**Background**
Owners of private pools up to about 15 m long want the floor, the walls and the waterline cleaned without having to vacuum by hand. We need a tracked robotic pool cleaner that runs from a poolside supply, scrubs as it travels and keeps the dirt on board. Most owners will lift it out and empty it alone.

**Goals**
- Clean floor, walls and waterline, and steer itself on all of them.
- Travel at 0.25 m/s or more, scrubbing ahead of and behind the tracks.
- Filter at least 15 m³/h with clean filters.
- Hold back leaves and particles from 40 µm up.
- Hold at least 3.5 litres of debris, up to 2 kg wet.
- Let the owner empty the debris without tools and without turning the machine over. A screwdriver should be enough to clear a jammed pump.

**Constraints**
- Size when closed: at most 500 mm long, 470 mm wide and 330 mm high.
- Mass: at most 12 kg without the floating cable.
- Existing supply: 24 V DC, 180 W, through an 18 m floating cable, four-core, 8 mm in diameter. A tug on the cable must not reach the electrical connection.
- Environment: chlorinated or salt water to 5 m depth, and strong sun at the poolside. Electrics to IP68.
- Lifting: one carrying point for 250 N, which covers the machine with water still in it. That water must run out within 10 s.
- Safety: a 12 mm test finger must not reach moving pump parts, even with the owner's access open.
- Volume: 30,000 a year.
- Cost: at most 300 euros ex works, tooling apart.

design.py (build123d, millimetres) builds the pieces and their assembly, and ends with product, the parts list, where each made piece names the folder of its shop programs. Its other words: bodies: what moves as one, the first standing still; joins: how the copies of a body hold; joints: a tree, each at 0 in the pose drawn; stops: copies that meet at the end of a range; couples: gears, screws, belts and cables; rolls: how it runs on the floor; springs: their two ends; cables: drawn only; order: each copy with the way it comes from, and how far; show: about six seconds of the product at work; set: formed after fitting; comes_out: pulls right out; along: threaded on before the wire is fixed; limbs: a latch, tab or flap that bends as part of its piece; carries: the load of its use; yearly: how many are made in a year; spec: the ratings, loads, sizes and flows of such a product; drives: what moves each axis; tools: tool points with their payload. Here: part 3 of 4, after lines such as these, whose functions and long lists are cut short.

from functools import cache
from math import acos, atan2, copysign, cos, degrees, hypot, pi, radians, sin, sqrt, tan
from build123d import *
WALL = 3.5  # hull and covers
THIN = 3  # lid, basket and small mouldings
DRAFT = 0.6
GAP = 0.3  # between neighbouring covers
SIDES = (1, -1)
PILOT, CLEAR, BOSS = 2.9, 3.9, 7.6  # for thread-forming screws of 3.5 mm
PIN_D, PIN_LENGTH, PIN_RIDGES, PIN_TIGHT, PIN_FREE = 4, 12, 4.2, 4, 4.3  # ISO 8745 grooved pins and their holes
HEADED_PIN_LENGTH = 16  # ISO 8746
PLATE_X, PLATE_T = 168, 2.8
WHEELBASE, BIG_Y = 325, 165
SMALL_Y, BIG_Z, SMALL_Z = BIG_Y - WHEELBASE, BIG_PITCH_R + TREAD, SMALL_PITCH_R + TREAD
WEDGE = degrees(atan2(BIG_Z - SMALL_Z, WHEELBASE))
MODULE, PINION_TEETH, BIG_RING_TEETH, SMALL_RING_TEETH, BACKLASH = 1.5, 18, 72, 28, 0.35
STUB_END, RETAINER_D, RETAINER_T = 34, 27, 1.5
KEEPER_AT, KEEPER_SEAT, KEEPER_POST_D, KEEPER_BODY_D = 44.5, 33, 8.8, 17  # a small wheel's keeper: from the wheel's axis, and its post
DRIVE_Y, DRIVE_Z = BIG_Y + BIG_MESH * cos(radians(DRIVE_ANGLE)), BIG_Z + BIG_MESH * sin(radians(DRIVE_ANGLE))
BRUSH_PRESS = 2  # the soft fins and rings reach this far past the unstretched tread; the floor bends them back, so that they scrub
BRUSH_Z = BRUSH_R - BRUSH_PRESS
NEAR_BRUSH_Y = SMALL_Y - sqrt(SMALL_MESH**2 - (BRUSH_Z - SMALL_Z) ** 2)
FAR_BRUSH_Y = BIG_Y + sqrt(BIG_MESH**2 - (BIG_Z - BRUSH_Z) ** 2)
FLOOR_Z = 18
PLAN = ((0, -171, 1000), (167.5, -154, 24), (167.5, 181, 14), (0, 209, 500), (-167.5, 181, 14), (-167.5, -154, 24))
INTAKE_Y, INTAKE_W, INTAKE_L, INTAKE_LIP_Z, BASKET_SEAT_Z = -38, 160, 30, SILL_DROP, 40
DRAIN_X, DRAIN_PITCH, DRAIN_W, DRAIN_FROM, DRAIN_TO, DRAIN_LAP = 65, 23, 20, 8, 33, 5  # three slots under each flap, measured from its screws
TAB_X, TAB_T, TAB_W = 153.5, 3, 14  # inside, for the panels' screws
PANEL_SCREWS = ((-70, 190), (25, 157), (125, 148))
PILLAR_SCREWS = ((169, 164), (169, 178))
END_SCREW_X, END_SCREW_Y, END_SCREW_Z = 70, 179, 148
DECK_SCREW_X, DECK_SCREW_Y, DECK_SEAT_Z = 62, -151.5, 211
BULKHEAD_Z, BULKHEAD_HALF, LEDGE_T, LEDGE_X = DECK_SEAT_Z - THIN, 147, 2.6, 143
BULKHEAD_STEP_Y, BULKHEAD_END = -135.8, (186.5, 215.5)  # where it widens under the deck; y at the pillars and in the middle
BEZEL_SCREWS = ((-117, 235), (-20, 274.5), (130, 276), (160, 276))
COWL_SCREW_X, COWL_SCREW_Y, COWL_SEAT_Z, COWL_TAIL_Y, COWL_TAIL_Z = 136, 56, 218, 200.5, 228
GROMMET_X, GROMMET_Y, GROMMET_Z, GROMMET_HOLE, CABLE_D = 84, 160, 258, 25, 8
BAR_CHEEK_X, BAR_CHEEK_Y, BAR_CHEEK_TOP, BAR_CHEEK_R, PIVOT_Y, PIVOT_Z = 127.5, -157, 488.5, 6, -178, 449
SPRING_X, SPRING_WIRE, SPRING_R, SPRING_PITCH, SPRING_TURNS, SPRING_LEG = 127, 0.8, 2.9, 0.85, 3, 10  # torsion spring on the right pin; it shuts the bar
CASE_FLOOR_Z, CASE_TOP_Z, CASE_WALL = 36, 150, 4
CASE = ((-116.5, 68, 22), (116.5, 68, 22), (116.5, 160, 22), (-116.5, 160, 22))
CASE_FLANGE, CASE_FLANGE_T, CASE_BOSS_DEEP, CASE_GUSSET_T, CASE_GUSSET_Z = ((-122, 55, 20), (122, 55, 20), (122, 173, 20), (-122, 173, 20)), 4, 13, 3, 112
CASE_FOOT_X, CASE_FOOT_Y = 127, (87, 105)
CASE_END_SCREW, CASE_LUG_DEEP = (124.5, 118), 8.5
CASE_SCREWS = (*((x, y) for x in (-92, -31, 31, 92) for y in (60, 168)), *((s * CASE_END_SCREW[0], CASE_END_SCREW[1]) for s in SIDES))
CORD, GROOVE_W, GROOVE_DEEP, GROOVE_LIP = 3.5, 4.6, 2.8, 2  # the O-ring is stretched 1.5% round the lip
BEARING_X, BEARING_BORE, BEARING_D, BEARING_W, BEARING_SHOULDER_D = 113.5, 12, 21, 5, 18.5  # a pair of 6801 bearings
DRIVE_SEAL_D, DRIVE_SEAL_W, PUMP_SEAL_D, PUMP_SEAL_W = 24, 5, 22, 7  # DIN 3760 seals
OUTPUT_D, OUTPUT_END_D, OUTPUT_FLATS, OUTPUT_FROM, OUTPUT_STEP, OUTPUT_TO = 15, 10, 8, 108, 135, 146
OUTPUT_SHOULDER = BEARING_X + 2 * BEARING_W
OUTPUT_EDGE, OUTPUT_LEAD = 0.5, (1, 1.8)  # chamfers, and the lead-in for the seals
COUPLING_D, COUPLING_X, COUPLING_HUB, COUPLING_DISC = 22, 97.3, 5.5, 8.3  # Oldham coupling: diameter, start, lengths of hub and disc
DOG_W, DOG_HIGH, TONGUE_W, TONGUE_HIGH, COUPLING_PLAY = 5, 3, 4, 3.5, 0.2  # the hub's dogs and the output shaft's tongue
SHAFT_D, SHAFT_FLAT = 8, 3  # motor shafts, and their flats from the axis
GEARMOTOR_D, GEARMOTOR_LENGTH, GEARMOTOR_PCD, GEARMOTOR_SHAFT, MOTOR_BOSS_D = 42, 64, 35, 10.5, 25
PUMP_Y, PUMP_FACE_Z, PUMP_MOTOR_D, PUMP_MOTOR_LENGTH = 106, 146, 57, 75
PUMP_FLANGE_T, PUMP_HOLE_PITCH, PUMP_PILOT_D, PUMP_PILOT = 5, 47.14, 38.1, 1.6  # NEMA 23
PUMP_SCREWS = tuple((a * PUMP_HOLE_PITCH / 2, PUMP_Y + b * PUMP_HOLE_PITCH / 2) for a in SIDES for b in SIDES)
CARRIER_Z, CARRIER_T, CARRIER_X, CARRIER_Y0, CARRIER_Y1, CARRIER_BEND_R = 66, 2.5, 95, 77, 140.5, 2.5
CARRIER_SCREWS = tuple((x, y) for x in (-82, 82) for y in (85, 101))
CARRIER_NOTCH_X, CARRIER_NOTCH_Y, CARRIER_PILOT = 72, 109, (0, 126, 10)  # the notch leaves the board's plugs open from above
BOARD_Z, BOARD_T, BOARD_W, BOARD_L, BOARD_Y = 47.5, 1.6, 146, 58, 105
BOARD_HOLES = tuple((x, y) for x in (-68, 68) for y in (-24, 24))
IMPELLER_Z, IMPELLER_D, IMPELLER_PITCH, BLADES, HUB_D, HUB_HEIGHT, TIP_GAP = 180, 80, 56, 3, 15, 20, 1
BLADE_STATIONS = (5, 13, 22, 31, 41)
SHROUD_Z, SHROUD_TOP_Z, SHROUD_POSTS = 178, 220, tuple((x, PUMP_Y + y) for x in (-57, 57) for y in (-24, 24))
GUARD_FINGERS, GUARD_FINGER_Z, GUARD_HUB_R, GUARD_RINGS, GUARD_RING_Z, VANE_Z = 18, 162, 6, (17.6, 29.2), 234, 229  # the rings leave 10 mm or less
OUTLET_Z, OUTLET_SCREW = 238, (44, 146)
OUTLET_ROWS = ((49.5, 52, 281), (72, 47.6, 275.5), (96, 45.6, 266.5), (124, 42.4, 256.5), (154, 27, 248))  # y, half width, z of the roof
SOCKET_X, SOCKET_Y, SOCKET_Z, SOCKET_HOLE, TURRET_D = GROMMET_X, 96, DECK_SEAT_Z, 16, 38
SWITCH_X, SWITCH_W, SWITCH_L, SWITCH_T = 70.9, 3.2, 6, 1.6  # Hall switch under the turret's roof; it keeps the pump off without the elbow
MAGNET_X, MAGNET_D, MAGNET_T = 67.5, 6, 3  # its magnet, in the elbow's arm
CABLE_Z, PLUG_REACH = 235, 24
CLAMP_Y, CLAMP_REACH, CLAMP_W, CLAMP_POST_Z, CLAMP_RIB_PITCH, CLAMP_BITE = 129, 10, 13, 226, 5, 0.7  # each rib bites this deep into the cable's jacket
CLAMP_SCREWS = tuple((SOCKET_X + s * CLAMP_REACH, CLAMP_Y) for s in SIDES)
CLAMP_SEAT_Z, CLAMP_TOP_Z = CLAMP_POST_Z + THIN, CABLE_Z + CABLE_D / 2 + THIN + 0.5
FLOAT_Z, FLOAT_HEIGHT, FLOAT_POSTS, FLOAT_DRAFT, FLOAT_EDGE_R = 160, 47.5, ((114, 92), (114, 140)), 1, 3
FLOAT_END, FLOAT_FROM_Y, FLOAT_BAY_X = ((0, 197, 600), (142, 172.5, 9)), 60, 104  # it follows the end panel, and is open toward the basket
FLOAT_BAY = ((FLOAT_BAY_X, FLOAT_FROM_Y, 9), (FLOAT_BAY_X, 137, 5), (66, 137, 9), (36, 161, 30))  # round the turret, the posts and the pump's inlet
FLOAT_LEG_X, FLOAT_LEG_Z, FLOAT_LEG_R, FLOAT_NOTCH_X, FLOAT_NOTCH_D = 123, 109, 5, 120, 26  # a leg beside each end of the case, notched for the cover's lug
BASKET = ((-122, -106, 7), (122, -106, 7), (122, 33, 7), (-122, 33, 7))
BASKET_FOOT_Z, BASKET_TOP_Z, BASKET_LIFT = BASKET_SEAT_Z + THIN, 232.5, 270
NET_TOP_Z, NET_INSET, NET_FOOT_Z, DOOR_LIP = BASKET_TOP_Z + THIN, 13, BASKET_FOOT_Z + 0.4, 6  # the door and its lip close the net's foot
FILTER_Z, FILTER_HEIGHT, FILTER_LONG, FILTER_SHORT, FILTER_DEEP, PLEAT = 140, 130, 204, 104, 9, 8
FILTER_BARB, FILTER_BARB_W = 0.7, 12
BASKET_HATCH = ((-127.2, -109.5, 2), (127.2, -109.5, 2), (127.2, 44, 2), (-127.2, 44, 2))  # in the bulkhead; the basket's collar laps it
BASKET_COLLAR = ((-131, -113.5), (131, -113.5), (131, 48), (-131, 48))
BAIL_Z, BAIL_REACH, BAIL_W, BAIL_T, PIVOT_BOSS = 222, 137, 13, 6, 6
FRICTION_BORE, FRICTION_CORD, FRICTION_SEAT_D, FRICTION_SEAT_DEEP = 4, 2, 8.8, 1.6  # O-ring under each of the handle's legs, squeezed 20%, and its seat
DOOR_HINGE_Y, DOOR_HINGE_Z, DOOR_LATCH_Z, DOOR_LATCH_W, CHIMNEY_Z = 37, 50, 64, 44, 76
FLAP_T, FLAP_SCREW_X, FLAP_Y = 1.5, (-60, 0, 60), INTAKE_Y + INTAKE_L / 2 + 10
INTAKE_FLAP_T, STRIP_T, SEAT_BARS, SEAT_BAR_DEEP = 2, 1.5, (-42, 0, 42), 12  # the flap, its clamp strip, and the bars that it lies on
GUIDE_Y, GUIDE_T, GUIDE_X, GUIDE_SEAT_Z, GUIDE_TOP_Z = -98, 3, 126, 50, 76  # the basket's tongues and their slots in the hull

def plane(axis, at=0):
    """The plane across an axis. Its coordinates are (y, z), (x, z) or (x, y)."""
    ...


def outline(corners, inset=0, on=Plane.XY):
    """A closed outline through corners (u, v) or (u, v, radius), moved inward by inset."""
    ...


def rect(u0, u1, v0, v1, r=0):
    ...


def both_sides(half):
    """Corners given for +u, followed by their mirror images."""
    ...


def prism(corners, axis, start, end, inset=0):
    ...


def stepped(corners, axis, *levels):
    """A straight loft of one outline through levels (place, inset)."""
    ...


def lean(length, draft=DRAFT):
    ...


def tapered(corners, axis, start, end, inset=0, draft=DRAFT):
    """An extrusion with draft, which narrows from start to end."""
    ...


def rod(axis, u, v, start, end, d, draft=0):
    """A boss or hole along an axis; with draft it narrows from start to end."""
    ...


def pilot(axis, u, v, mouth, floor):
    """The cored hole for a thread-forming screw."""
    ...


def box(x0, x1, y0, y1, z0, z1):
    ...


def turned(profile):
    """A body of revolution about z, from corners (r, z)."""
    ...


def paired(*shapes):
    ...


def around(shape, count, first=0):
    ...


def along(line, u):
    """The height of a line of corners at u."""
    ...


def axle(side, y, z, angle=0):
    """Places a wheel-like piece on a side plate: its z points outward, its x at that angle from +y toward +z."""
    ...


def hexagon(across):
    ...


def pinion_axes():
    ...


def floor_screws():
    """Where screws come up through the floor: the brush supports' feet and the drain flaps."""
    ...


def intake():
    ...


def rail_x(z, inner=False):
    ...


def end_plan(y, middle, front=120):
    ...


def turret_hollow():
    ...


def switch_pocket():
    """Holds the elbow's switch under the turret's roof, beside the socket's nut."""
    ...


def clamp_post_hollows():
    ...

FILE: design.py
def make_case_cover():
    """Carries the pump motor, which it alone centres under the seals, and the posts that take the cable's pull."""
    top, seals = CASE_TOP_Z + CASE_WALL, CASE_TOP_Z + CASE_WALL + 2 * PUMP_SEAL_W
    (post_x, near), (_, far) = FLOAT_POSTS
    with BuildPart() as cover:
        add(tapered(CASE_FLANGE, "z", CASE_TOP_Z, top))
        add(paired(tapered(rect(post_x, CASE_END_SCREW[0] + 5.5, CASE_END_SCREW[1] - 7, CASE_END_SCREW[1] + 7, 4), "z", CASE_TOP_Z, top)))
        add(stepped(CASE, "z", (CASE_TOP_Z, CASE_WALL + 0.2), (CASE_TOP_Z - 5.5, CASE_WALL + 0.3), (CASE_TOP_Z - 6.5, CASE_WALL + 1)))  # spigot in the case's mouth
        add(tapered(CASE, "z", CASE_TOP_Z - 7, CASE_TOP_Z, CASE_WALL + 2.8), mode=Mode.SUBTRACT)
        add(rod("z", 0, PUMP_Y, CASE_TOP_Z, PUMP_FACE_Z, PUMP_PILOT_D + 6, DRAFT))
        add([rod("z", x, y, root, end, BOSS + 0.8, DRAFT) for x, y in PUMP_SCREWS for root, end in ((CASE_TOP_Z, PUMP_FACE_Z), (top, top + 4.5))])
        add(rod("z", 0, PUMP_Y, top, seals + 0.5, PUMP_SEAL_D + 6.4, DRAFT))
        add(paired(*(tapered(rect(x - 1.2, x + 1.2, CASE_FLANGE[0][1] + 2, CASE_FLANGE[2][1] - 2), "z", top, top + 6) for x in (40, SOCKET_X))))
        add([rod("z", x, y, top, SHROUD_Z, BOSS + 0.8, DRAFT) for x, y in SHROUD_POSTS])
        add(paired(*(rod("z", x, y, top, FLOAT_Z + 30, 8.6, DRAFT) for x, y in FLOAT_POSTS), tapered(rect(post_x - 1.2, post_x + 1.2, near, far), "z", top, FLOAT_Z)))
        add(rod("z", SOCKET_X, SOCKET_Y, top, SOCKET_Z, TURRET_D, DRAFT))  # brings the socket up through the bulkhead
        add([rod("z", x, y, top, CLAMP_POST_Z, 12, DRAFT) for x, y in CLAMP_SCREWS])
        add([tapered(rect(SOCKET_X - CLAMP_REACH, SOCKET_X + CLAMP_REACH, CLAMP_Y - 1.5, CLAMP_Y + 1.5), "z", top, BULKHEAD_Z - 2),
             tapered(rect(SOCKET_X - 1.5, SOCKET_X + 1.5, SOCKET_Y, CLAMP_Y), "z", top, BULKHEAD_Z - 3)])  # webs tie the clamp's posts to the turret
        add([pilot("z", x, y, SHROUD_Z, top) for x, y in SHROUD_POSTS] + paired(*(rod("z", x, y, FLOAT_Z + 30, top, 4, DRAFT) for x, y in FLOAT_POSTS)), mode=Mode.SUBTRACT)
        add([pilot("z", x, y, PUMP_FACE_Z, top + 1.5) for x, y in PUMP_SCREWS] + [pilot("z", x, y, CLAMP_POST_Z, CLAMP_POST_Z - 12) for x, y in CLAMP_SCREWS], mode=Mode.SUBTRACT)
        spigot, seal = PUMP_PILOT_D / 2 + 0.06, PUMP_SEAL_D / 2
        bore = ((0, PUMP_FACE_Z), (spigot + 0.4, PUMP_FACE_Z), (spigot, PUMP_FACE_Z + 0.4), (spigot - 0.04, CASE_TOP_Z), (6, CASE_TOP_Z), (6, top), (seal - 0.14, top),
                (seal + 0.01, seals), (seal + 0.5, seals + 0.5), (0, seals + 0.5))
        add(Pos(0, PUMP_Y) * turned(bore), mode=Mode.SUBTRACT)
        add([turret_hollow(), switch_pocket(), *clamp_post_hollows(), rod("z", SOCKET_X, SOCKET_Y, top, SOCKET_Z, SOCKET_HOLE + 0.2), *(rod("z", x, y, 140, 160, CLEAR) for x, y in CASE_SCREWS)], mode=Mode.SUBTRACT)
    return cover.part


def carrier_cheek():
    """The outline of the carrier's upright cheeks, in the side view."""
    foot, top, half = CARRIER_Z + CARRIER_T + CARRIER_BEND_R, DRIVE_Z + 20, 20
    return ((CARRIER_Y0, foot), (CARRIER_Y1, foot), (DRIVE_Y + half, DRIVE_Z - 11, 4), (DRIVE_Y + half, top, 6), (DRIVE_Y - half, top, 6), (CARRIER_Y0, foot + 6, 3))


def bolt_circle(pcd, u=0, v=0):
    return [(u + a * pcd / sqrt(8), v + b * pcd / sqrt(8)) for a in SIDES for b in SIDES]


def carrier_holes():
    """Holes (u, v, d) of the base, and of a cheek."""
    base = [(x, y, CLEAR) for x, y in CARRIER_SCREWS] + [CARRIER_PILOT]
    return base, [(y, z, 4.5) for y, z in bolt_circle(GEARMOTOR_PCD, DRIVE_Y, DRIVE_Z)] + [(DRIVE_Y, DRIVE_Z, MOTOR_BOSS_D + 0.2)]


def carrier_notch():
    return ((-CARRIER_NOTCH_X, CARRIER_Y0 - 4), (CARRIER_NOTCH_X, CARRIER_Y0 - 4), (CARRIER_NOTCH_X, CARRIER_NOTCH_Y, 6), (-CARRIER_NOTCH_X, CARRIER_NOTCH_Y, 6))


def make_motor_carrier():
    base_holes, cheek_holes = carrier_holes()
    outer, foot = CARRIER_X + CARRIER_T, CARRIER_Z + CARRIER_T + CARRIER_BEND_R
    with BuildPart() as carrier:
        add(prism(both_sides(((outer, foot + 1), (outer, CARRIER_Z, CARRIER_BEND_R + CARRIER_T))), "y", CARRIER_Y0, CARRIER_Y1))
        add(prism(both_sides(((CARRIER_X, foot + 2), (CARRIER_X, CARRIER_Z + CARRIER_T, CARRIER_BEND_R))), "y", CARRIER_Y0, CARRIER_Y1), mode=Mode.SUBTRACT)
        add(paired(prism(carrier_cheek(), "x", CARRIER_X, outer)))
        add([rod("z", x, y, CARRIER_Z - 1, foot, d) for x, y, d in base_holes], mode=Mode.SUBTRACT)
        add(paired(*(rod("x", y, z, CARRIER_X - 1, outer + 1, d) for y, z, d in cheek_holes)), mode=Mode.SUBTRACT)
        add(prism(carrier_notch(), "z", CARRIER_Z - 1, foot), mode=Mode.SUBTRACT)
    return carrier.part


def make_coupling_hub():
    """Sits on the gear motor's two flats; its dogs lie along y."""
    r, top, play = COUPLING_D / 2, COUPLING_HUB + DOG_HIGH, 0.03
    with BuildPart() as hub:
        add([rod("z", 0, 0, COUPLING_HUB, COUPLING_HUB - 2.5, COUPLING_D, 2), rod("z", 0, 0, COUPLING_HUB - 2.5, 0, SHAFT_D + 6, 2)])
        add(tapered(rect(-DOG_W / 2, DOG_W / 2, 1 - r, r - 1, 0.6), "z", COUPLING_HUB, top, draft=1))
        add(rod("z", 0, 0, top, 0, SHAFT_D + 2 * (play + lean(top)), DRAFT) & tapered(rect(-SHAFT_FLAT, SHAFT_FLAT, -r, r), "z", top, 0, -play - lean(top)), mode=Mode.SUBTRACT)
    return hub.part


def make_coupling_disc():
    """Slides on the hub's dogs and, across them, on the output shaft's tongue, so that the two shafts may lie 0.7 apart."""
    r, play = COUPLING_D / 2, COUPLING_PLAY / 4
    with BuildPart() as disc:
        add(rod("z", 0, 0, 0, COUPLING_DISC, COUPLING_D, DRAFT))
        add([tapered(rect(-DOG_W / 2, DOG_W / 2, -r - 1, r + 1), "z", 0, DOG_HIGH, -play), rod("z", 0, 0, 0, DOG_HIGH, SHAFT_D + 1.6, DRAFT)], mode=Mode.SUBTRACT)
        add(stepped(rect(-r - 1, r + 1, -TONGUE_W / 2, TONGUE_W / 2), "z", (COUPLING_DISC, -0.4), (COUPLING_DISC - 0.4, -2 * play), (COUPLING_DISC - TONGUE_HIGH, -play)), mode=Mode.SUBTRACT)
        add(around(rod("z", r - 3.4, 0, COUPLING_DISC, 0, 3.2, DRAFT), 4, 45), mode=Mode.SUBTRACT)  # keep the walls even
    return disc.part


def make_output_shaft():
    """From z = 0 at the coupling outward: tongue, bearing seat, the seals' land with its lead-in, and the pinion's flats."""
    shoulder, step, end = (x - OUTPUT_FROM for x in (OUTPUT_SHOULDER, OUTPUT_STEP, OUTPUT_TO))
    seat, r, small, edge = BEARING_BORE / 2, OUTPUT_D / 2, OUTPUT_END_D / 2, OUTPUT_EDGE
    with BuildPart() as shaft:
        with BuildSketch(Plane.XZ):
            Polygon((0, 0), (seat - edge, 0), (seat, edge), (seat, shoulder), (r, shoulder), (r, step - OUTPUT_LEAD[1]), (r - OUTPUT_LEAD[0], step),
                    (small, step), (small, end - edge), (small - edge, end), (0, end), align=None)
        revolve(axis=Axis.Z)
        with Locations(*((s * (OUTPUT_FLATS / 2 + 2), 0, end) for s in SIDES)):
            Box(4, OUTPUT_D, 2 * (end - step - edge), mode=Mode.SUBTRACT)
        with Locations(*((0, s * (TONGUE_W + seat) / 2, 0) for s in SIDES)):
            Box(OUTPUT_D, seat, 2 * TONGUE_HIGH, mode=Mode.SUBTRACT)
    return shaft.part


def make_board():
    with BuildPart() as board:
        with BuildSketch():
            RectangleRounded(BOARD_W, BOARD_L, 3)
            with Locations(*BOARD_HOLES):
                Circle(1.6, mode=Mode.SUBTRACT)
        extrude(amount=BOARD_T)
    return board.part


def blade_chord(r):
    """Half the run and half the rise of a blade's chord at that radius."""
    angle, half = atan2(IMPELLER_PITCH, 2 * pi * r), 8 + 0.5 * r
    return half * cos(angle), half * sin(angle)


def under_blades():
    """All that lies below the blades' chords."""
    sections = []
    for r in BLADE_STATIONS:
        run, rise = blade_chord(r)
        sections.append(outline(((-run, HUB_HEIGHT / 2 + rise), (run, HUB_HEIGHT / 2 - rise), (run, -10), (-run, -10)), on=plane("x", r)))
    return around(Solid.make_loft(sections), BLADES)


def make_impeller():
    sections = []
    for r in BLADE_STATIONS:
        run, rise = blade_chord(r)
        t = (1.35 - r / 90) * hypot(run, rise) / run
        mid = HUB_HEIGHT / 2
        sections.append(outline(((-run, mid + rise - t), (run, mid - rise - t), (run, mid - rise + t), (-run, mid + rise + t)), on=plane("x", r)))
    with BuildPart() as impeller:
        add(around(Solid.make_loft(sections), BLADES))
        add(rod("z", 0, 0, -5, 30, IMPELLER_D), mode=Mode.INTERSECT)
        add(rod("z", 0, 0, 0, HUB_HEIGHT, HUB_D, DRAFT))
        add([rod("z", 0, 0, HUB_HEIGHT, 0, HUB_D + 0.8, DRAFT) & room for room in under_blades()])  # the hub's draft is reversed under each blade
        add(rod("z", 0, 0, 0, HUB_HEIGHT - 3, SHAFT_D + 0.04 + 2 * lean(HUB_HEIGHT - 3), DRAFT) & tapered(rect(-6, SHAFT_FLAT + 0.2, -6, 6), "z", 0, HUB_HEIGHT - 3), mode=Mode.SUBTRACT)
        add([rod("z", 0, 0, 0, 30, 4.5), rod("z", 0, 0, 0, 0.8, SHAFT_D + 1.2, 45)], mode=Mode.SUBTRACT)
    return impeller.part


def shroud_lugs(z, height):
    return [tapered(((copysign(30, x), y - 7), (x + copysign(5.5, x), y - 6, 5), (x + copysign(5.5, x), y + 6, 5), (copysign(30, x), y + 7)), "z", z, z + height) for x, y in SHROUD_POSTS]


def make_shroud():
    """Open above, so that the impeller can be cleared or lifted out once the elbow is off."""
    bore = IMPELLER_D + 2 * TIP_GAP
    with BuildPart() as shroud:
        add([rod("z", 0, PUMP_Y, SHROUD_Z, SHROUD_TOP_Z, bore + 6, DRAFT), *shroud_lugs(SHROUD_Z, 3)])
        add(Pos(0, PUMP_Y) * turned(((0, SHROUD_Z), (bore / 2 + 0.8, SHROUD_Z), (bore / 2 + 0.2, SHROUD_Z + 1), (bore / 2 - 0.25, SHROUD_TOP_Z), (0, SHROUD_TOP_Z))), mode=Mode.SUBTRACT)
        comb = around(tapered(rect(bore / 2 + 0.85, bore / 2 + 2.85, -2.5, 2.5), "z", SHROUD_Z, GUARD_FINGER_Z), GUARD_FINGERS)  # keeps fingers out of the inlet
        add([Pos(0, PUMP_Y) * finger for finger in comb])
        add([rod("z", x, y, SHROUD_Z - 1, SHROUD_Z + 4, CLEAR) for x, y in SHROUD_POSTS], mode=Mode.SUBTRACT)
    return shroud.part


@cache
def outlet_skin(t):
    """The hood that turns the jet toward the lid's duct; its mouth is open."""
    sections = []
    for y, half, roof in OUTLET_ROWS:
        floor = OUTLET_Z + lean(y - OUTLET_ROWS[0][0]) * bool(t)
        corners = both_sides(((0, floor - 0.6), (half + 0.6, floor), (half, roof, min(20, (roof - OUTLET_Z) * 0.6))))
        sections.append(outline(corners, t, plane("y", y - t * (y == OUTLET_ROWS[0][0]))))
    return (Solid.make_loft(sections) & tapered(rect(-80, 80, 0, OUTLET_ROWS[-1][0] - 0.5 - t), "z", OUTLET_Z - 5, 300)).solid()


def outlet_bore():
    """Slips over the shroud."""
    r, foot = IMPELLER_D / 2 + TIP_GAP + 2.9, DECK_SEAT_Z
    return Pos(0, PUMP_Y) * turned(((0, foot), (r + 0.5, foot), (r, foot + 1), (r - 0.12, SHROUD_TOP_Z + 0.3), (r - 3.7, SHROUD_TOP_Z + 8), (r - 3.9, OUTLET_Z + THIN + 1.5), (0, OUTLET_Z + THIN + 1.5)))


def outlet_lug_top():
    """All that lies under the lugs' upper faces, which fall outward for draft."""
    seat, x = DECK_SEAT_Z + THIN, OUTLET_SCREW[0] - 3
    return prism(both_sides(((0, seat + lean(x)), (100, seat - lean(100 - x)), (100, 100))), "y", 0, 200)


def outlet_guard():
    """Three vanes straighten the jet in the elbow's throat, and carry rings that keep fingers off the impeller."""
    top = OUTLET_Z + THIN + 2
    ring = lambda r, foot: turned(((r - 1, top), (r + 1, top), (r + 1 - lean(top - foot), foot), (r - 1 + lean(top - foot), foot)))
    vanes = around(tapered(rect(GUARD_HUB_R, IMPELLER_D / 2 + 1.5, -1, 1), "z", top, VANE_Z), 3, 90)
    return [Pos(0, PUMP_Y) * shape for shape in (*vanes, ring(GUARD_HUB_R, VANE_Z - 1), *(ring(r, GUARD_RING_Z) for r in GUARD_RINGS))]


def make_outlet():
    r, (x, y) = IMPELLER_D / 2 + TIP_GAP + 5.5, OUTLET_SCREW
    lug = Pos(0, PUMP_Y) * Rot(0, 0, degrees(atan2(y - PUMP_Y, x))) * prism(rect(30, hypot(x, y - PUMP_Y) + 6, -7, 7, 5), "z", DECK_SEAT_Z, DECK_SEAT_Z + THIN + 1)
    with BuildPart() as outlet:
        add(outlet_skin(0))
        add(Pos(0, PUMP_Y) * turned(((0, DECK_SEAT_Z), (r, DECK_SEAT_Z), (r - 0.12, SHROUD_TOP_Z + 1), (r - 3.9, SHROUD_TOP_Z + 9), (r - 4.05, OUTLET_Z + 1), (0, OUTLET_Z + 1))))
        add(paired(lug & outlet_lug_top()))
        # an arm, cored from below, holds the magnet over the switch in the turret
        add(tapered(rect(SOCKET_Y - 5, SOCKET_Y + 5, DECK_SEAT_Z, DECK_SEAT_Z + 5), "x", 40, MAGNET_X + MAGNET_D / 2 + 1.3))
        arm_hollows = [rod("z", MAGNET_X, SOCKET_Y, DECK_SEAT_Z - 1, DECK_SEAT_Z + GAP + MAGNET_T, MAGNET_D, DRAFT),
                       tapered(rect(48, MAGNET_X - MAGNET_D / 2 - 2, SOCKET_Y - 3, SOCKET_Y + 3), "z", DECK_SEAT_Z - 1, DECK_SEAT_Z + 3)]
        add(outlet_skin(THIN), mode=Mode.SUBTRACT)
        add([outlet_bore() - outlet_guard(), *arm_hollows, *paired(rod("z", x, y, DECK_SEAT_Z, DECK_SEAT_Z + THIN + 1, CLEAR))], mode=Mode.SUBTRACT)
    return outlet.part


def clamp_pedestal(t):
    """The hollow stand for the cable's clamp, t inside its outer form; it caps the two posts of the motor unit."""
    return tapered(rect(SOCKET_X - CLAMP_REACH - 8.4, SOCKET_X + CLAMP_REACH + 8.4, CLAMP_Y - 8.4, CLAMP_Y + 8.4, 7), "z", BULKHEAD_Z, CLAMP_SEAT_Z - t, t * 0.8)


def clamp_rib(y, root, end, bite):
    """A rib across the cable, with a round notch that presses into it."""
    rib = tapered(rect(SOCKET_X - 5.5, SOCKET_X + 5.5, y - 1, y + 1), "z", root, end)
    return rib - rod("y", SOCKET_X, CABLE_Z + copysign(bite, end - root), y - 2, y + 2, CABLE_D)


def make_cable_clamp():
    """Its legs stop on the pedestal when its three ribs have squeezed the cable and kinked it between the two of the saddle."""
    underside, half = CLAMP_TOP_Z - THIN, CLAMP_REACH + 5
    with BuildPart() as clamp:
        add(tapered(rect(SOCKET_X - half, SOCKET_X + half, CLAMP_Y - CLAMP_W / 2, CLAMP_Y + CLAMP_W / 2, 3), "z", underside, CLAMP_TOP_Z))
        add([rod("z", x, y, underside, CLAMP_SEAT_Z, BOSS + 0.6, DRAFT) for x, y in CLAMP_SCREWS])
        add([clamp_rib(CLAMP_Y + k * CLAMP_RIB_PITCH, underside + 1, CABLE_Z + 1, CLAMP_BITE * (2 - abs(k))) for k in (-1, 0, 1)])
        add([rod("z", x, y, CLAMP_SEAT_Z, CLAMP_TOP_Z, CLEAR + 0.3, DRAFT) for x, y in CLAMP_SCREWS], mode=Mode.SUBTRACT)
    return clamp.part

def make_bulkhead():
    """Roofs the room round the basket, so that the pump draws through the intake and the filters and not past the lid"""
    top, play, floor = DECK_SEAT_Z, WALL + 1, SHROUD_Z + 3
    with BuildPart() as bulkhead:
        add(prism(end_plan(*BULKHEAD_END, BULKHEAD_STEP_Y - 10), "z", BULKHEAD_Z, top, play) & box(-BULKHEAD_HALF, BULKHEAD_HALF, BULKHEAD_STEP_Y, 250, 0, top))
        add(prism(PLAN, "z", BULKHEAD_Z, top, play) & box(-200, 200, -200, BULKHEAD_STEP_Y, 0, top))
        add([clamp_pedestal(0), *(clamp_rib(CLAMP_Y + s * CLAMP_RIB_PITCH, CLAMP_SEAT_Z - 1, CABLE_Z - 1, CLAMP_BITE) for s in SIDES)])
        add(clamp_pedestal(THIN), mode=Mode.SUBTRACT)
        add(paired(rod("z", *OUTLET_SCREW, BULKHEAD_Z, top - 13, BOSS, DRAFT)))
        add([rod("z", x, y, BULKHEAD_Z, floor, 13.6, DRAFT) for x, y in SHROUD_POSTS])  # wells for the screws into the pump's posts
        holes = [stepped(BASKET_HATCH, "z", (BULKHEAD_Z, 0), (top - 1, 0), (top, -1)), *(rod("z", x, y, CLAMP_POST_Z, CLAMP_SEAT_Z, CLEAR) for x, y in CLAMP_SCREWS)]
        holes += [rod("z", 0, PUMP_Y, BULKHEAD_Z, top, IMPELLER_D + 2 * TIP_GAP + 5.9), rod("z", SOCKET_X, SOCKET_Y, BULKHEAD_Z, top, TURRET_D - 0.5)]
        holes += [hole for x, y in SHROUD_POSTS for hole in (rod("z", x, y, top, floor + THIN, 9.2, DRAFT), rod("z", x, y, floor, top, CLEAR))]
        holes += paired(pilot("z", *OUTLET_SCREW, top, top - 11), rod("z", DECK_SCREW_X, DECK_SCREW_Y, BULKHEAD_Z, top, CLEAR), rod("z", COWL_SCREW_X, COWL_SCREW_Y, BULKHEAD_Z, top, BOSS + 0.8))
        add(holes, mode=Mode.SUBTRACT)
    return bulkhead.part


def make_float():
    """Lies high round the pump and bears most of the motor unit's weight in water, so that the jet holds the robot on a wall"""
    x, _, r = FLOAT_END[-1]
    flank = (FLOAT_END[-1], (x, FLOAT_FROM_Y, r))
    leg = (*flank, (FLOAT_LEG_X, FLOAT_FROM_Y, FLOAT_LEG_R), (FLOAT_LEG_X, along(FLOAT_END, FLOAT_LEG_X), FLOAT_LEG_R))
    with BuildPart() as block:
        add(tapered(both_sides((FLOAT_END[0], *flank, *FLOAT_BAY)), "z", FLOAT_Z, FLOAT_Z + FLOAT_HEIGHT, draft=FLOAT_DRAFT))
        add(paired(tapered(leg, "z", FLOAT_Z, FLOAT_LEG_Z, draft=FLOAT_DRAFT)))
        levels = block.edges().group_by(Axis.Z)
        fillet(levels[0] + levels[-1], FLOAT_EDGE_R)
        add(paired(rod("z", FLOAT_NOTCH_X, CASE_END_SCREW[1], FLOAT_LEG_Z, FLOAT_Z, FLOAT_NOTCH_D, FLOAT_DRAFT)), mode=Mode.SUBTRACT)
        add(paired(*(rod("z", *post, FLOAT_Z, FLOAT_Z + 32, 8, FLOAT_DRAFT) for post in FLOAT_POSTS)), mode=Mode.SUBTRACT)
    return block.part


DRAIN_FLAP = rect(-DRAIN_PITCH - DRAIN_W / 2 - DRAIN_LAP, DRAIN_PITCH + DRAIN_W / 2 + DRAIN_LAP, -6, DRAIN_TO + DRAIN_LAP, 4)
INTAKE_FLAP = rect(-INTAKE_W / 2 - 10, INTAKE_W / 2 + 10, -INTAKE_L - 20, 6, 4)
FLAP_STRIP = rect(FLAP_SCREW_X[0] - 24, FLAP_SCREW_X[-1] + 24, -5.5, 5.5, 3)


def make_drain_flap():
    """Hangs under three of the floor's drain slots; the pump's suction holds it shut."""
    with BuildPart() as flap:
        with BuildSketch():
            add(Face(outline(DRAIN_FLAP)))
            with Locations((-DRAIN_PITCH, 0), (DRAIN_PITCH, 0)):
                Circle(CLEAR / 2, mode=Mode.SUBTRACT)
        extrude(amount=FLAP_T)
    return flap.part


# ---------------------------------------------------------------- filter basket


def basket_inset(z):
    return lean(BASKET_TOP_Z - z)


def basket_walls():
    """A place on each wall's outer face, in the middle of its window, with z outward and y up, and the window's width."""
    (x0, y0, _), _, (x1, y1, _), _ = BASKET
    middle = (y0 + y1) / 2
    spots = ((0, y1 - middle, FILTER_LONG), (180, y1 - middle, FILTER_LONG), (90, x1, FILTER_SHORT), (270, x1, FILTER_SHORT))
    return [(Pos(0, middle, FILTER_Z) * Rot(0, 0, turn + 180) * Pos(0, basket_inset(FILTER_Z) - reach) * Rot(90 + DRAFT, 0, 0), width) for turn, reach, width in spots]


def filter_window(width):
    return rect(-width / 2, width / 2, -FILTER_HEIGHT / 2, FILTER_HEIGHT / 2, 6)


def basket_pivots():
    """Axis, place, the wall's face and the way outward, for the handle's and the door's pins."""
    bail = [("y", 0, BAIL_Z, y - way * basket_inset(BAIL_Z), way) for y, way in ((BASKET[0][1], -1), (BASKET[2][1], 1))]
    return bail + [("x", DOOR_HINGE_Y, DOOR_HINGE_Z, s * (BASKET[1][0] - basket_inset(DOOR_HINGE_Z)), s) for s in SIDES]


def basket_side_holes():
    """The windows; and the pins' holes, which for the handle have a seat for a friction ring."""
    windows = [place * prism(filter_window(width), "z", -THIN - 1, 1) for place, width in basket_walls()]
    pins = [rod(axis, u, v, face - way * (THIN + 1), face + way * PIVOT_BOSS, PIN_TIGHT) + rod(axis, u, v, face + way * (PIVOT_BOSS - FRICTION_SEAT_DEEP), face + way * (PIVOT_BOSS + 1), FRICTION_SEAT_D)
            for axis, u, v, face, way in basket_pivots()[:2]]
    return windows, pins + [rod(axis, u, v, face - way * 7, face + way * PIVOT_BOSS, PIN_TIGHT) for axis, u, v, face, way in basket_pivots()[2:]]


def door_latch_y():
    return BASKET[0][1] + basket_inset(DOOR_LATCH_Z)


def door_lug():
    y, z = DOOR_HINGE_Y, DOOR_HINGE_Z
    return ((y - 12, z - 5.7), (y + 5.5, z - 5.5, 5), (y + 5.5, z + 5.5, 5), (y - 12, z + 5.7))


def make_basket():
    with BuildPart() as basket:
        add(tapered(BASKET, "z", BASKET_TOP_Z, BASKET_FOOT_Z))
        lug_x = basket_pivots()[2][3] - 0.5  # the door hinges behind the rear wall
        add(paired(prism(door_lug(), "x", lug_x - 5, lug_x) & tapered(rect(lug_x - 5, lug_x + 1, 0, 100), "y", BASKET[2][1] - 10, DOOR_HINGE_Y + 7)))
        add([rod(axis, u, v, face - way, face + way * (PIVOT_BOSS - 3 * (axis == "x")), 9.5 + 2.5 * (axis == "y"), DRAFT) for axis, u, v, face, way in basket_pivots()])
        add(stepped(BASKET_COLLAR, "z", (DECK_SEAT_Z - 0.05, 16), (DECK_SEAT_Z + 0.25, 0), (DECK_SEAT_Z + THIN, 0), (DECK_SEAT_Z + THIN + 0.3, 16)))
        y = door_latch_y()  # the door's latch hooks over this barb
        add(prism(((y + 1, DOOR_LATCH_Z), (y - 3, DOOR_LATCH_Z), (y - 3, DOOR_LATCH_Z - 0.8), (y + 1, DOOR_LATCH_Z - 7)), "x", -7, 7))
        add(paired(prism(rect(GUIDE_Y - GUIDE_T / 2, GUIDE_Y + GUIDE_T / 2, GUIDE_SEAT_Z, GUIDE_TOP_Z + 4), "x", BASKET[1][0] - 4, GUIDE_X)))  # tongues
        add(tapered(BASKET, "z", BASKET_TOP_Z + 1, BASKET_FOOT_Z - 1, THIN), mode=Mode.SUBTRACT)
        add(sum(basket_side_holes(), []), mode=Mode.SUBTRACT)
    return basket.part


def filter_frame(width):
    """Snaps into a window from inside, so that the flow presses its flange on the wall; the pleats lie behind a star of ribs. Slides form the barbs, so that the flange stays whole."""
    corners, edge = filter_window(width), width / 2
    barb = ((edge - 1, 0.15), (edge + FILTER_BARB, 0.15), (edge + FILTER_BARB, 0.45), (edge - 0.3, 2), (edge - 1, 2))
    with BuildPart() as frame:
        add(prism(corners, "z", -THIN - 2, -THIN, -4))
        add(stepped(corners, "z", (-FILTER_DEEP, 0.3), (-THIN - 2, 0.15), (-THIN, 0.15), (2, 0.25)))
        add(paired(*(prism(barb, "y", v - FILTER_BARB_W / 2, v + FILTER_BARB_W / 2) for v in (-FILTER_HEIGHT / 4, FILTER_HEIGHT / 4))))
        add(stepped(corners, "z", (-FILTER_DEEP - 1, 2.2), (0, 2.3), (0.01, 6), (2.5, 6.1)), mode=Mode.SUBTRACT)
        with BuildSketch():
            for u, v in ((width - 8, 0), (0, FILTER_HEIGHT - 8), (width - 9, FILTER_HEIGHT - 9), (width - 9, 9 - FILTER_HEIGHT)):
                Rectangle(hypot(u, v), 3, rotation=degrees(atan2(v, u)))
        extrude(amount=2)
    return frame.part


def make_long_filter_frame():
    return filter_frame(FILTER_LONG)


def make_short_filter_frame():
    return filter_frame(FILTER_SHORT)


def pleats(width):
    """Pleated polyester, heat-bonded to its frame along the folds."""
    half = width / 2 - 2.4
    count = round(half / PLEAT) * 2
    folds = [(-half + half * k / count, -(FILTER_DEEP - 1.6) * (k % 2)) for k in range(2 * count + 1)]
    with BuildPart() as medium:
        add(prism((*folds, *((u, v - 1) for u, v in reversed(folds))), "y", -FILTER_HEIGHT / 2, FILTER_HEIGHT / 2))
        add(prism(filter_window(width), "z", -FILTER_DEEP, 1, 2.35), mode=Mode.INTERSECT)
    return medium.part


def make_long_pleats():
    return pleats(FILTER_LONG)


def make_short_pleats():
    return pleats(FILTER_SHORT)


def net_windows():
    """The net frame's windows, in two rows on each side."""
    x1, y0, y1 = BASKET[1][0] - NET_INSET, BASKET[0][1] + NET_INSET, BASKET[2][1] - NET_INSET
    rows = ((NET_FOOT_Z + 10, 132), (138, NET_TOP_Z - 20))
    long = [rect(u - 30, u + 30, z0, z1, 8) for u in (-66, 0, 66) for z0, z1 in rows]
    short = [rect((y0 + y1) / 2 + u - 22, (y0 + y1) / 2 + u + 22, z0, z1, 8) for u in (-25, 25) for z0, z1 in rows]
    return [[prism(w, axis, face + way * 0.5, face - way * 5) for w in shapes] for axis, face, way, shapes in (("y", y1, 1, long), ("y", y0, -1, long), ("x", x1, 1, short), ("x", -x1, -1, short))]


def make_net_frame():
    """The inner basket for leaves, closed below by the door; it hangs by its flange."""
    with BuildPart() as frame:
        add(prism(BASKET, "z", BASKET_TOP_Z, NET_TOP_Z))
        add(tapered(BASKET, "z", BASKET_TOP_Z, NET_FOOT_Z, NET_INSET))
        add(tapered(BASKET, "z", BASKET_TOP_Z, BASKET_TOP_Z - 6, THIN + 0.02))  # spigot in the basket's mouth
        add(tapered(BASKET, "z", BASKET_TOP_Z - 7, BASKET_TOP_Z, THIN + 2.2) - tapered(BASKET, "z", BASKET_TOP_Z + 1, BASKET_TOP_Z - 8, NET_INSET - lean(1)), mode=Mode.SUBTRACT)
        add(tapered(BASKET, "z", NET_TOP_Z + 1, NET_FOOT_Z - 1, NET_INSET + 2), mode=Mode.SUBTRACT)
        add(sum(net_windows(), []), mode=Mode.SUBTRACT)
    return frame.part


def make_net():
    """A sleeve of polyester mesh inside the net frame."""
    top = NET_TOP_Z - 12
    with BuildPart() as net:
        add(tapered(BASKET, "z", top, NET_FOOT_Z + 2, NET_INSET + 2 + lean(13)))
        add(tapered(BASKET, "z", top + 1, NET_FOOT_Z, NET_INSET + 2.4 + lean(12)), mode=Mode.SUBTRACT)
    return net.part


def bail_ends():
    """The inner faces of the handle's legs."""
    return [face + way * PIVOT_BOSS for axis, _, _, face, way in basket_pivots() if axis == "y"]


def bail_holes():
    return [rod("y", 0, BAIL_Z, y - way, y + way * (BAIL_T + 1), PIN_FREE) for y, way in zip(bail_ends(), (-1, 1))]


def make_basket_handle():
    y0, y1 = bail_ends()
    top, half = BAIL_Z + BAIL_REACH - 3, BAIL_W / 2
    with BuildPart() as handle:
        add([tapered(rect(y0 - BAIL_T, y1 + BAIL_T, BAIL_Z - 20, top, 7), "x", 0, s * half) for s in SIDES])
        add([tapered(rect(y0, y1, BAIL_Z - 40, top - 11, 4), "x", s * (half + 1), 0, -lean(half + 1)) for s in SIDES], mode=Mode.SUBTRACT)
        add(prism(((-20, 100), (20, 100), (20, BAIL_Z), (half + 0.1, BAIL_Z), (half + 0.1, BAIL_Z - half, half - 0.5), (-half - 0.1, BAIL_Z - half, half - 0.5), (-half - 0.1, BAIL_Z), (-20, BAIL_Z)), "y", -200, 200), mode=Mode.SUBTRACT)
        # honeycomb in the grip and a groove down each leg keep the walls even
        cells = [[(y0 + 0.3 + k * (y1 - y0 - 0.6) / 15 + u, top - 5.5 + v) for u, v in hexagon(7)] for k in range(16)]
        grooves = [rect(y - 1.2, y + 1.2, BAIL_Z + 5, top - 10.5) for y in (y0 - BAIL_T / 2, y1 + BAIL_T / 2)]
        add([tapered(shape, "x", s * (half + 0.5), s * 1.1, draft=1) for shape in cells + grooves for s in SIDES], mode=Mode.SUBTRACT)
        add(bail_holes(), mode=Mode.SUBTRACT)
    return handle.part


def door_ear_x():
    return basket_pivots()[2][3] + PIVOT_BOSS - 3 + GAP


def door_side_holes():
    y = door_latch_y()
    return paired(rod("x", DOOR_HINGE_Y, DOOR_HINGE_Z, door_ear_x() - 0.5, door_ear_x() + 5, PIN_FREE)), box(-7.5, 7.5, y - 6, y - 0.7, DOOR_LATCH_Z - 8, DOOR_LATCH_Z + 0.4)


def make_basket_door():
    """The basket's floor, with a chimney over the hull's intake."""
    x, y, half = door_ear_x(), door_latch_y() - 1.2, BASKET[1][0] - basket_inset(BASKET_SEAT_Z)
    hinge_edge = DOOR_HINGE_Y - 5.5
    ear = ((DOOR_HINGE_Y - 17, BASKET_SEAT_Z), (DOOR_HINGE_Y + 6, BASKET_SEAT_Z), (DOOR_HINGE_Y + 5.5, DOOR_HINGE_Z + 5.5, 5), (DOOR_HINGE_Y - 5.5, DOOR_HINGE_Z + 5.5, 5))
    with BuildPart() as door:
        add(prism(both_sides(((DOOR_LATCH_W / 2 + 3, y - 2), (DOOR_LATCH_W / 2 + 7, y + 0.5), (half, y + 0.5, 8), (half, DOOR_HINGE_Y - 23), (x + 3, DOOR_HINGE_Y - 18), (x + 3, hinge_edge))), "z", BASKET_SEAT_Z, BASKET_FOOT_Z - 0.1))
        add(paired(prism(ear, "x", x, x + 3) & tapered(rect(x, x + 3, 0, 50), "z", BASKET_SEAT_Z, 60)))
        add(tapered(rect(-DOOR_LATCH_W / 2, DOOR_LATCH_W / 2, y - 2, y), "z", BASKET_SEAT_Z, DOOR_LATCH_Z + 4))  # latch
        add(tapered(intake(), "z", BASKET_SEAT_Z, CHIMNEY_Z, -WALL - 0.6 - THIN))
        add([rod("z", u, FLAP_Y, BASKET_SEAT_Z, CHIMNEY_Z, BOSS + 1.4, DRAFT) for u in FLAP_SCREW_X])
        add(tapered(intake(), "z", BASKET_SEAT_Z - 1, CHIMNEY_Z + 1, -WALL - 0.6), mode=Mode.SUBTRACT)
        bore = INTAKE_L / 2 + WALL + 1.5
        add([tapered(rect(u - 1.1, u + 1.1, INTAKE_Y - bore, INTAKE_Y + bore), "z", CHIMNEY_Z, CHIMNEY_Z - SEAT_BAR_DEEP) for u in SEAT_BARS])
        net, root, tip = NET_INSET + basket_inset(NET_FOOT_Z) - 0.6, BASKET_FOOT_Z - 1, BASKET_FOOT_Z + DOOR_LIP  # a lip round the net frame's foot
        add(tapered(BASKET, "z", root, tip, net - 2.2) - stepped(BASKET, "z", (root - 1, net), (tip - 2, net - 0.2), (tip + 1, net - 1.4)))
        for u in FLAP_SCREW_X:  # cored from both ends
            add([pilot("z", u, FLAP_Y, CHIMNEY_Z, CHIMNEY_Z - 14), rod("z", u, FLAP_Y, BASKET_SEAT_Z, CHIMNEY_Z - 16, 4.6, DRAFT)], mode=Mode.SUBTRACT)
        ears, slot = door_side_holes()
        add([*ears, slot], mode=Mode.SUBTRACT)
    return door.part


def make_intake_flap():
    """Lies on the chimney and its bars, and keeps the dirt in when the pump stops."""
    with BuildPart() as flap:
        with BuildSketch():
            add(Face(outline(INTAKE_FLAP)))
            with Locations(*((x, 0) for x in FLAP_SCREW_X)):
                Circle(CLEAR / 2, mode=Mode.SUBTRACT)
        extrude(amount=INTAKE_FLAP_T)
    return flap.part


def make_flap_strip():
    """Clamps the intake flap's fixed edge along its length."""
    with BuildPart() as strip:
        with BuildSketch():
            add(Face(outline(FLAP_STRIP)))
            with Locations(*((x, 0) for x in FLAP_SCREW_X)):
                Circle(CLEAR / 2, mode=Mode.SUBTRACT)
        extrude(amount=STRIP_T)
    return strip.part


# ---------------------------------------------------------------- bought pieces


def pan_screw(d, length, head_d, head_h, point):
    """A pan head screw with a cross recess; its shank points to -z."""
    with BuildPart() as screw:
        with BuildSketch(Plane.XZ):
            Polygon((0, -length), (point[0] / 2, -length), (d / 2, point[1] - length), (d / 2, 0), (head_d / 2, 0), (head_d / 2, head_h * 0.55), (head_d / 3, head_h), (0, head_h), align=None)
        revolve(axis=Axis.Z)
        with BuildSketch(Plane.XY.offset(head_h)):
            Rectangle(d, d / 4)
            Rectangle(d / 4, d)
        extrude(amount=-head_h / 2, mode=Mode.SUBTRACT)
    return screw.part


def make_screw():
    return pan_screw(3.5, 13, 6.6, 2.9, (0.7, 2.8))


def make_long_screw():
    return pan_screw(3.5, 16, 6.6, 2.9, (0.7, 2.8))


def make_short_screw():
    return pan_screw(3.5, 9.5, 6.6, 2.9, (0.7, 2.8))


def make_board_screw():
    return pan_screw(2.9, 9.5, 5.5, 2.4, (0.6, 2.3))


def make_motor_screw():
    return pan_screw(4, 8, 8, 3.1, (3.1, 0.5))


def make_clamp_screw():
    return pan_screw(3.5, 25, 6.6, 2.9, (0.7, 2.8))


def make_hinge_pin():
    r, half = PIN_D / 2, PIN_LENGTH / 2
    with BuildPart() as pin:
        add(turned(((0, 0), (r - 0.4, 0), (r, 0.4), (r, half), (PIN_RIDGES / 2, half + 2), (PIN_RIDGES / 2, PIN_LENGTH - 0.4), (r - 0.3, PIN_LENGTH), (0, PIN_LENGTH))))
        add(around(prism(((r - 0.3, 0), (r + 0.3, -0.4), (r + 0.3, 0.4)), "z", half + 0.5, PIN_LENGTH), 3), mode=Mode.SUBTRACT)
    return pin.part


def make_headed_pin():
    """Its head bears on z = 0 and its shank points to -z; only the ridges that grip, at its end, are drawn"""
    r, end = PIN_D / 2, -HEADED_PIN_LENGTH
    with BuildPart() as pin:
        add(turned(((0, end), (r - 0.3, end), (PIN_RIDGES / 2, end + 0.6), (PIN_RIDGES / 2, end + 5), (r, end + 6.5), (r, 0), (3.5, 0), (3.5, 0.8), (2.6, 1.9), (1.2, 2.5), (0, 2.5))))
        add(around(prism(((r - 0.3, 0), (r + 0.3, -0.4), (r + 0.3, 0.4)), "z", end, end + 6), 3), mode=Mode.SUBTRACT)
    return pin.part


def make_friction_ring():
    with BuildPart() as ring:
        Torus((FRICTION_BORE + FRICTION_CORD) / 2, FRICTION_CORD / 2)
    return ring.part


def bearing_ring(bore, outside):
    with BuildPart() as ring:
        with BuildSketch():
            Circle(outside / 2)
            Circle(bore / 2, mode=Mode.SUBTRACT)
        extrude(amount=BEARING_W)
    return ring.part


def make_bearing_inner():
    return bearing_ring(BEARING_BORE, 14.9)


def make_bearing_outer():
    return bearing_ring(15.4, BEARING_D)


def lip_seal(shaft, outside, w):
    """A rotary shaft seal; its open side, with the spring, faces the water at +z."""
    r, h = shaft / 2, (outside - shaft) / 2
    ring = [(0.93, 0), (1, 0.1), (1, 0.9), (0.93, 1), (0.76, 1), (0.72, 0.95), (0.72, 0.28)]
    lip = [(0.3, 0.28), (0.25, 0.42), (0.3, 0.56), (0.3, 0.76), (0.36, 0.8), (0.36, 0.88), (0.3, 0.95), (0.23, 0.95), (0, 0.72), (0.205, 0.28), (0.22, 0)]
    with BuildPart() as seal:
        with BuildSketch(Plane.XZ):
            Polygon(*[(r + a * h, b * w) for a, b in ring], *[(r + a * w, b * w) for a, b in lip], align=None)
            with Locations((r + 0.34 * w, 0.66 * w)):
                Circle(0.07 * w)
        revolve(axis=Axis.Z)
    return seal.part


def make_drive_seal():
    return lip_seal(OUTPUT_D, DRIVE_SEAL_D, DRIVE_SEAL_W)


def make_pump_seal():
    return lip_seal(SHAFT_D, PUMP_SEAL_D, PUMP_SEAL_W)


def make_case_o_ring():
    """Lies against the groove's inner lip, where the water presses it."""
    path = outline(CASE, GROOVE_LIP - CORD / 2, plane("z", CASE_TOP_Z - GROOVE_DEEP / 2))
    with BuildPart() as ring:
        with BuildSketch(Plane(path @ 0, z_dir=path % 0)):
            Circle(CORD / 2)
        sweep(path=path)
    return ring.part


def motor_shaft(length, flat, sides=(1,)):
    with BuildPart() as shaft:
        add(rod("z", 0, 0, -8, length, SHAFT_D))
        chamfer(shaft.edges().group_by(Axis.Z)[-1], 0.6)
        add([box(s * SHAFT_FLAT, s * 5, -5, 5, length - flat, length) for s in sides], mode=Mode.SUBTRACT)
    return shaft.part


def make_gear_motor():
    """Its front face lies on z = 0; the leads leave a plug toward +x."""
    r = GEARMOTOR_D / 2
    with BuildPart() as motor:
        with BuildSketch(Plane.XZ):
            Polygon((0, -8), (SHAFT_D / 2 + 0.1, -8), (SHAFT_D / 2 + 0.1, 2), (MOTOR_BOSS_D / 2, 2), (MOTOR_BOSS_D / 2, 0), (r - 0.4, 0), (r, -0.4), (r, -35), (r - 0.6, -35.5), (r, -36),
                    (r, 1.5 - GEARMOTOR_LENGTH), (r - 1.5, -GEARMOTOR_LENGTH), (0, -GEARMOTOR_LENGTH), align=None)
        revolve(axis=Axis.Z)
        add(box(r - 2, r + 4, -8, 8, 5 - GEARMOTOR_LENGTH, 13 - GEARMOTOR_LENGTH))
        with Locations(*bolt_circle(GEARMOTOR_PCD)):
            Hole(2, depth=8)
    return motor.part


def make_gear_motor_shaft():
    return motor_shaft(GEARMOTOR_SHAFT, CARRIER_X + GEARMOTOR_SHAFT - COUPLING_X, SIDES)


def make_pump_motor():
    """A round body behind a NEMA 23 flange, whose face lies on z = 0."""
    r, spigot = PUMP_MOTOR_D / 2, PUMP_PILOT_D / 2
    with BuildPart() as motor:
        with BuildSketch(Plane.XZ):
            Polygon((0, -8), (SHAFT_D / 2 + 0.1, -8), (SHAFT_D / 2 + 0.1, PUMP_PILOT), (spigot - 0.3, PUMP_PILOT), (spigot, PUMP_PILOT - 0.3), (spigot, -1), (r - 0.3, -1), (r - 0.3, -12), (r - 0.7, -12.5),
                    (r - 0.7, 14.5 - PUMP_MOTOR_LENGTH), (r, 14 - PUMP_MOTOR_LENGTH), (r, 1 - PUMP_MOTOR_LENGTH), (r - 1, -PUMP_MOTOR_LENGTH), (0, -PUMP_MOTOR_LENGTH), align=None)
        revolve(axis=Axis.Z)
        with BuildSketch():
            RectangleRounded(PUMP_MOTOR_D, PUMP_MOTOR_D, 4)
            Circle(spigot - 1, mode=Mode.SUBTRACT)
            with GridLocations(PUMP_HOLE_PITCH, PUMP_HOLE_PITCH, 2, 2):
                Circle(2.25, mode=Mode.SUBTRACT)
        extrude(amount=-PUMP_FLANGE_T)
        add(Rot(0, 0, 200) * box(r - 3, r + 4, -8, 8, 44 - PUMP_MOTOR_LENGTH, 54 - PUMP_MOTOR_LENGTH))
    return motor.part


PUMP_SHAFT = IMPELLER_Z + HUB_HEIGHT - 3 - PUMP_FACE_Z


def make_pump_shaft():
    with BuildPart() as shaft:
        add(motor_shaft(PUMP_SHAFT, HUB_HEIGHT - 2))
        add(rod("z", 0, 0, PUMP_SHAFT, PUMP_SHAFT - 8, 4), mode=Mode.SUBTRACT)
    return shaft.part


def make_socket():
    """A sealed four-pin panel connector; its flange lies on z = 0."""
    with BuildPart() as socket:
        add(turned(((0, -14), (6, -14), (6, -10), (SOCKET_HOLE / 2, -10), (SOCKET_HOLE / 2, 0), (11, 0), (11, 3), (8, 3), (8, 13), (6, 13), (6, 4), (0, 4))))
        add(box(5, 6.5, -1, 1, 4, 13))  # key
        with Locations((0, 0, -14)):
            with PolarLocations(3, 4, 45):
                Cylinder(0.8, 6)
    return socket.part


def make_socket_nut():
    with BuildPart() as nut:
        add(prism(hexagon(19), "z", 0, 4))
        Hole(SOCKET_HOLE / 2)
    return nut.part


def make_elbow_switch():
    with BuildPart() as switch:
        add(box(-SWITCH_W / 2, SWITCH_W / 2, -SWITCH_L / 2, SWITCH_L / 2, 0, SWITCH_T))
    return switch.part


def make_elbow_magnet():
    with BuildPart() as magnet:
        add(rod("z", 0, 0, 0, MAGNET_T, MAGNET_D))
    return magnet.part


def make_plug():
    """The floating cable's angled plug with its screwed nut, drawn in the socket's coordinates."""
    axis = CABLE_Z - SOCKET_Z
    with BuildPart() as plug:
        add(turned(((0, 4.2), (5.9, 4.2), (5.9, 13), (8, 13), (8, 4), (11, 4), (11.5, 5), (11.5, 15), (8.5, 16), (8.5, axis + 8, 3), (0, axis + 8))))
        add(rod("y", 0, axis, 0, PLUG_REACH, 14, 4))
        add(box(4.8, 6.5, -1.2, 1.2, 3, 13), mode=Mode.SUBTRACT)
    return plug.part


def make_grommet():
    """Slit on one side, so that it goes round the cable once the plug has passed the hole."""
    with BuildPart() as grommet:
        r, bore = GROMMET_HOLE / 2, CABLE_D / 2
        add(turned(((bore, -THIN - 3), (r, -THIN - 3), (r + 2, -THIN), (r, -THIN), (r, 0), (r + 4, 0), (r + 3.5, 2), (9, 3.5), (bore, 3.5))))
        add(box(-0.1, 0.1, 0, 2 * r, -2 * THIN, 4), mode=Mode.SUBTRACT)
    return grommet.part


# ---------------------------------------------------------------- places


# The robot is drawn unloaded, on the tips of its unbent fins. Its weight bends them until it stands on its tracks
STANCE = Pos(0, 0, BRUSH_PRESS)


def standing(point):
    """Where a point of the robot lies over the floor."""
    x, y, z = point
    return [x, y, round(z + BRUSH_PRESS, 3)]


def facing(point, way, turn=0):
    """Places a piece at a point with its z along way."""
    return Plane(point, z_dir=way).location * Rot(0, 0, turn)


def meshed(ring_y, ring_z, ring_angle, ring_teeth, y, z):
    """The angle at which a pinion at (y, z) meshes with a ring gear, as near upright as its teeth allow."""
    toward, pitch = degrees(atan2(z - ring_z, y - ring_y)), 360 / PINION_TEETH
    return (toward - (toward - ring_angle) * ring_teeth / PINION_TEETH - 90 + pitch / 2) % pitch + 90 - pitch / 2


PINION_ANGLES = (meshed(BIG_Y, BIG_Z, WEDGE, BIG_RING_TEETH, DRIVE_Y, DRIVE_Z), meshed(SMALL_Y, SMALL_Z, WEDGE, SMALL_RING_TEETH, NEAR_BRUSH_Y, BRUSH_Z), meshed(BIG_Y, BIG_Z, WEDGE, BIG_RING_TEETH, FAR_BRUSH_Y, BRUSH_Z))
PINION_PLACES = [axle(s, y, z, angle) for (y, z), angle in zip(pinion_axes(), PINION_ANGLES) for s in SIDES]
BRUSH_PLACES = [place * Pos(0, 0, -PLATE_X) for place in PINION_PLACES[2:]]
OUTPUT_PLACES = [place * Pos(0, 0, -PLATE_X) for place in PINION_PLACES[:2]]
GEARMOTOR_PLACES = [axle(s, DRIVE_Y, DRIVE_Z, 90) * Pos(0, 0, CARRIER_X - PLATE_X) for s in SIDES]
SMALL_PLACES = [axle(s, SMALL_Y, SMALL_Z, WEDGE) for s in SIDES]
FILTER_PLACES = [place for place, _ in basket_walls()]
UP, DOWN, LEFTWARD = (0, 0, 1), (0, 0, -1), (-1, 0, 0)
COVER_TOP_Z = CASE_TOP_Z + CASE_WALL
SOCKET_PLACE = Pos(SOCKET_X, SOCKET_Y, SOCKET_Z)
SPRING_PLACE = Plane((SPRING_X, PIVOT_Y, PIVOT_Z), x_dir=(0, 1, 0), z_dir=(1, 0, 0)).location
RING_PLACES = [facing((u, face + way * (PIVOT_BOSS - FRICTION_SEAT_DEEP / 2), v), (0, way, 0)) for _, u, v, face, way in basket_pivots()[:2]]

# Thread-forming screws by their duty: the point under each head, and the way the head faces.
SCREWS = {
    "Support screw": [((x, y, FLOOR_Z - 3.15), DOWN) for x, y in floor_screws()[0]],
    "Drain screw": [((x, y, FLOOR_Z - FLAP_T), DOWN) for x, y in floor_screws()[1]],
    "Case screw": [((x, y, COVER_TOP_Z), UP) for x, y in CASE_SCREWS],
    "Carrier screw": [((x, y, CARRIER_Z + CARRIER_T), UP) for x, y in CARRIER_SCREWS],
    "Outlet screw": [((s * OUTLET_SCREW[0], OUTLET_SCREW[1], DECK_SEAT_Z + THIN), UP) for s in SIDES],
    "Pump screw": [((x, y, PUMP_FACE_Z - PUMP_FLANGE_T), DOWN) for x, y in PUMP_SCREWS],
    "Unit screw": [((s * CASE_FOOT_X, y, CASE_FLOOR_Z + 3), UP) for s in SIDES for y in CASE_FOOT_Y],
    "Wheel screw": [((s * (PLATE_X + STUB_END + RETAINER_T), BIG_Y, BIG_Z), (s, 0, 0)) for s in SIDES],
    "Keeper screw": [(tuple((place * Pos(KEEPER_AT, 0, KEEPER_SEAT + THIN)).position), (s, 0, 0)) for s, place in zip(SIDES, SMALL_PLACES)],
    "Bezel screw": [((s * rail_x(z, True), y, z), (-s, 0, 0)) for s in SIDES for y, z in BEZEL_SCREWS],
    "Pillar screw": [((s * (TAB_X - TAB_T + lean(z - PILLAR_SCREWS[0][1])), y, z), (-s, 0, 0)) for s in SIDES for y, z in PILLAR_SCREWS],
    "Panel screw": [((s * (TAB_X - TAB_T), y, z), (-s, 0, 0)) for s in SIDES for y, z in PANEL_SCREWS],
    "End screw": [((s * END_SCREW_X, END_SCREW_Y - TAB_T, END_SCREW_Z), (0, -1, 0)) for s in SIDES],
    "Cowl screw": [((s * COWL_SCREW_X, COWL_SCREW_Y, COWL_SEAT_Z + THIN), UP) for s in SIDES],
    "Tail screw": [((0, COWL_TAIL_Y + WALL, COWL_TAIL_Z), (0, 1, 0))],
    "Flap screw": [((x, FLAP_Y, CHIMNEY_Z + INTAKE_FLAP_T + STRIP_T), UP) for x in FLAP_SCREW_X],
}
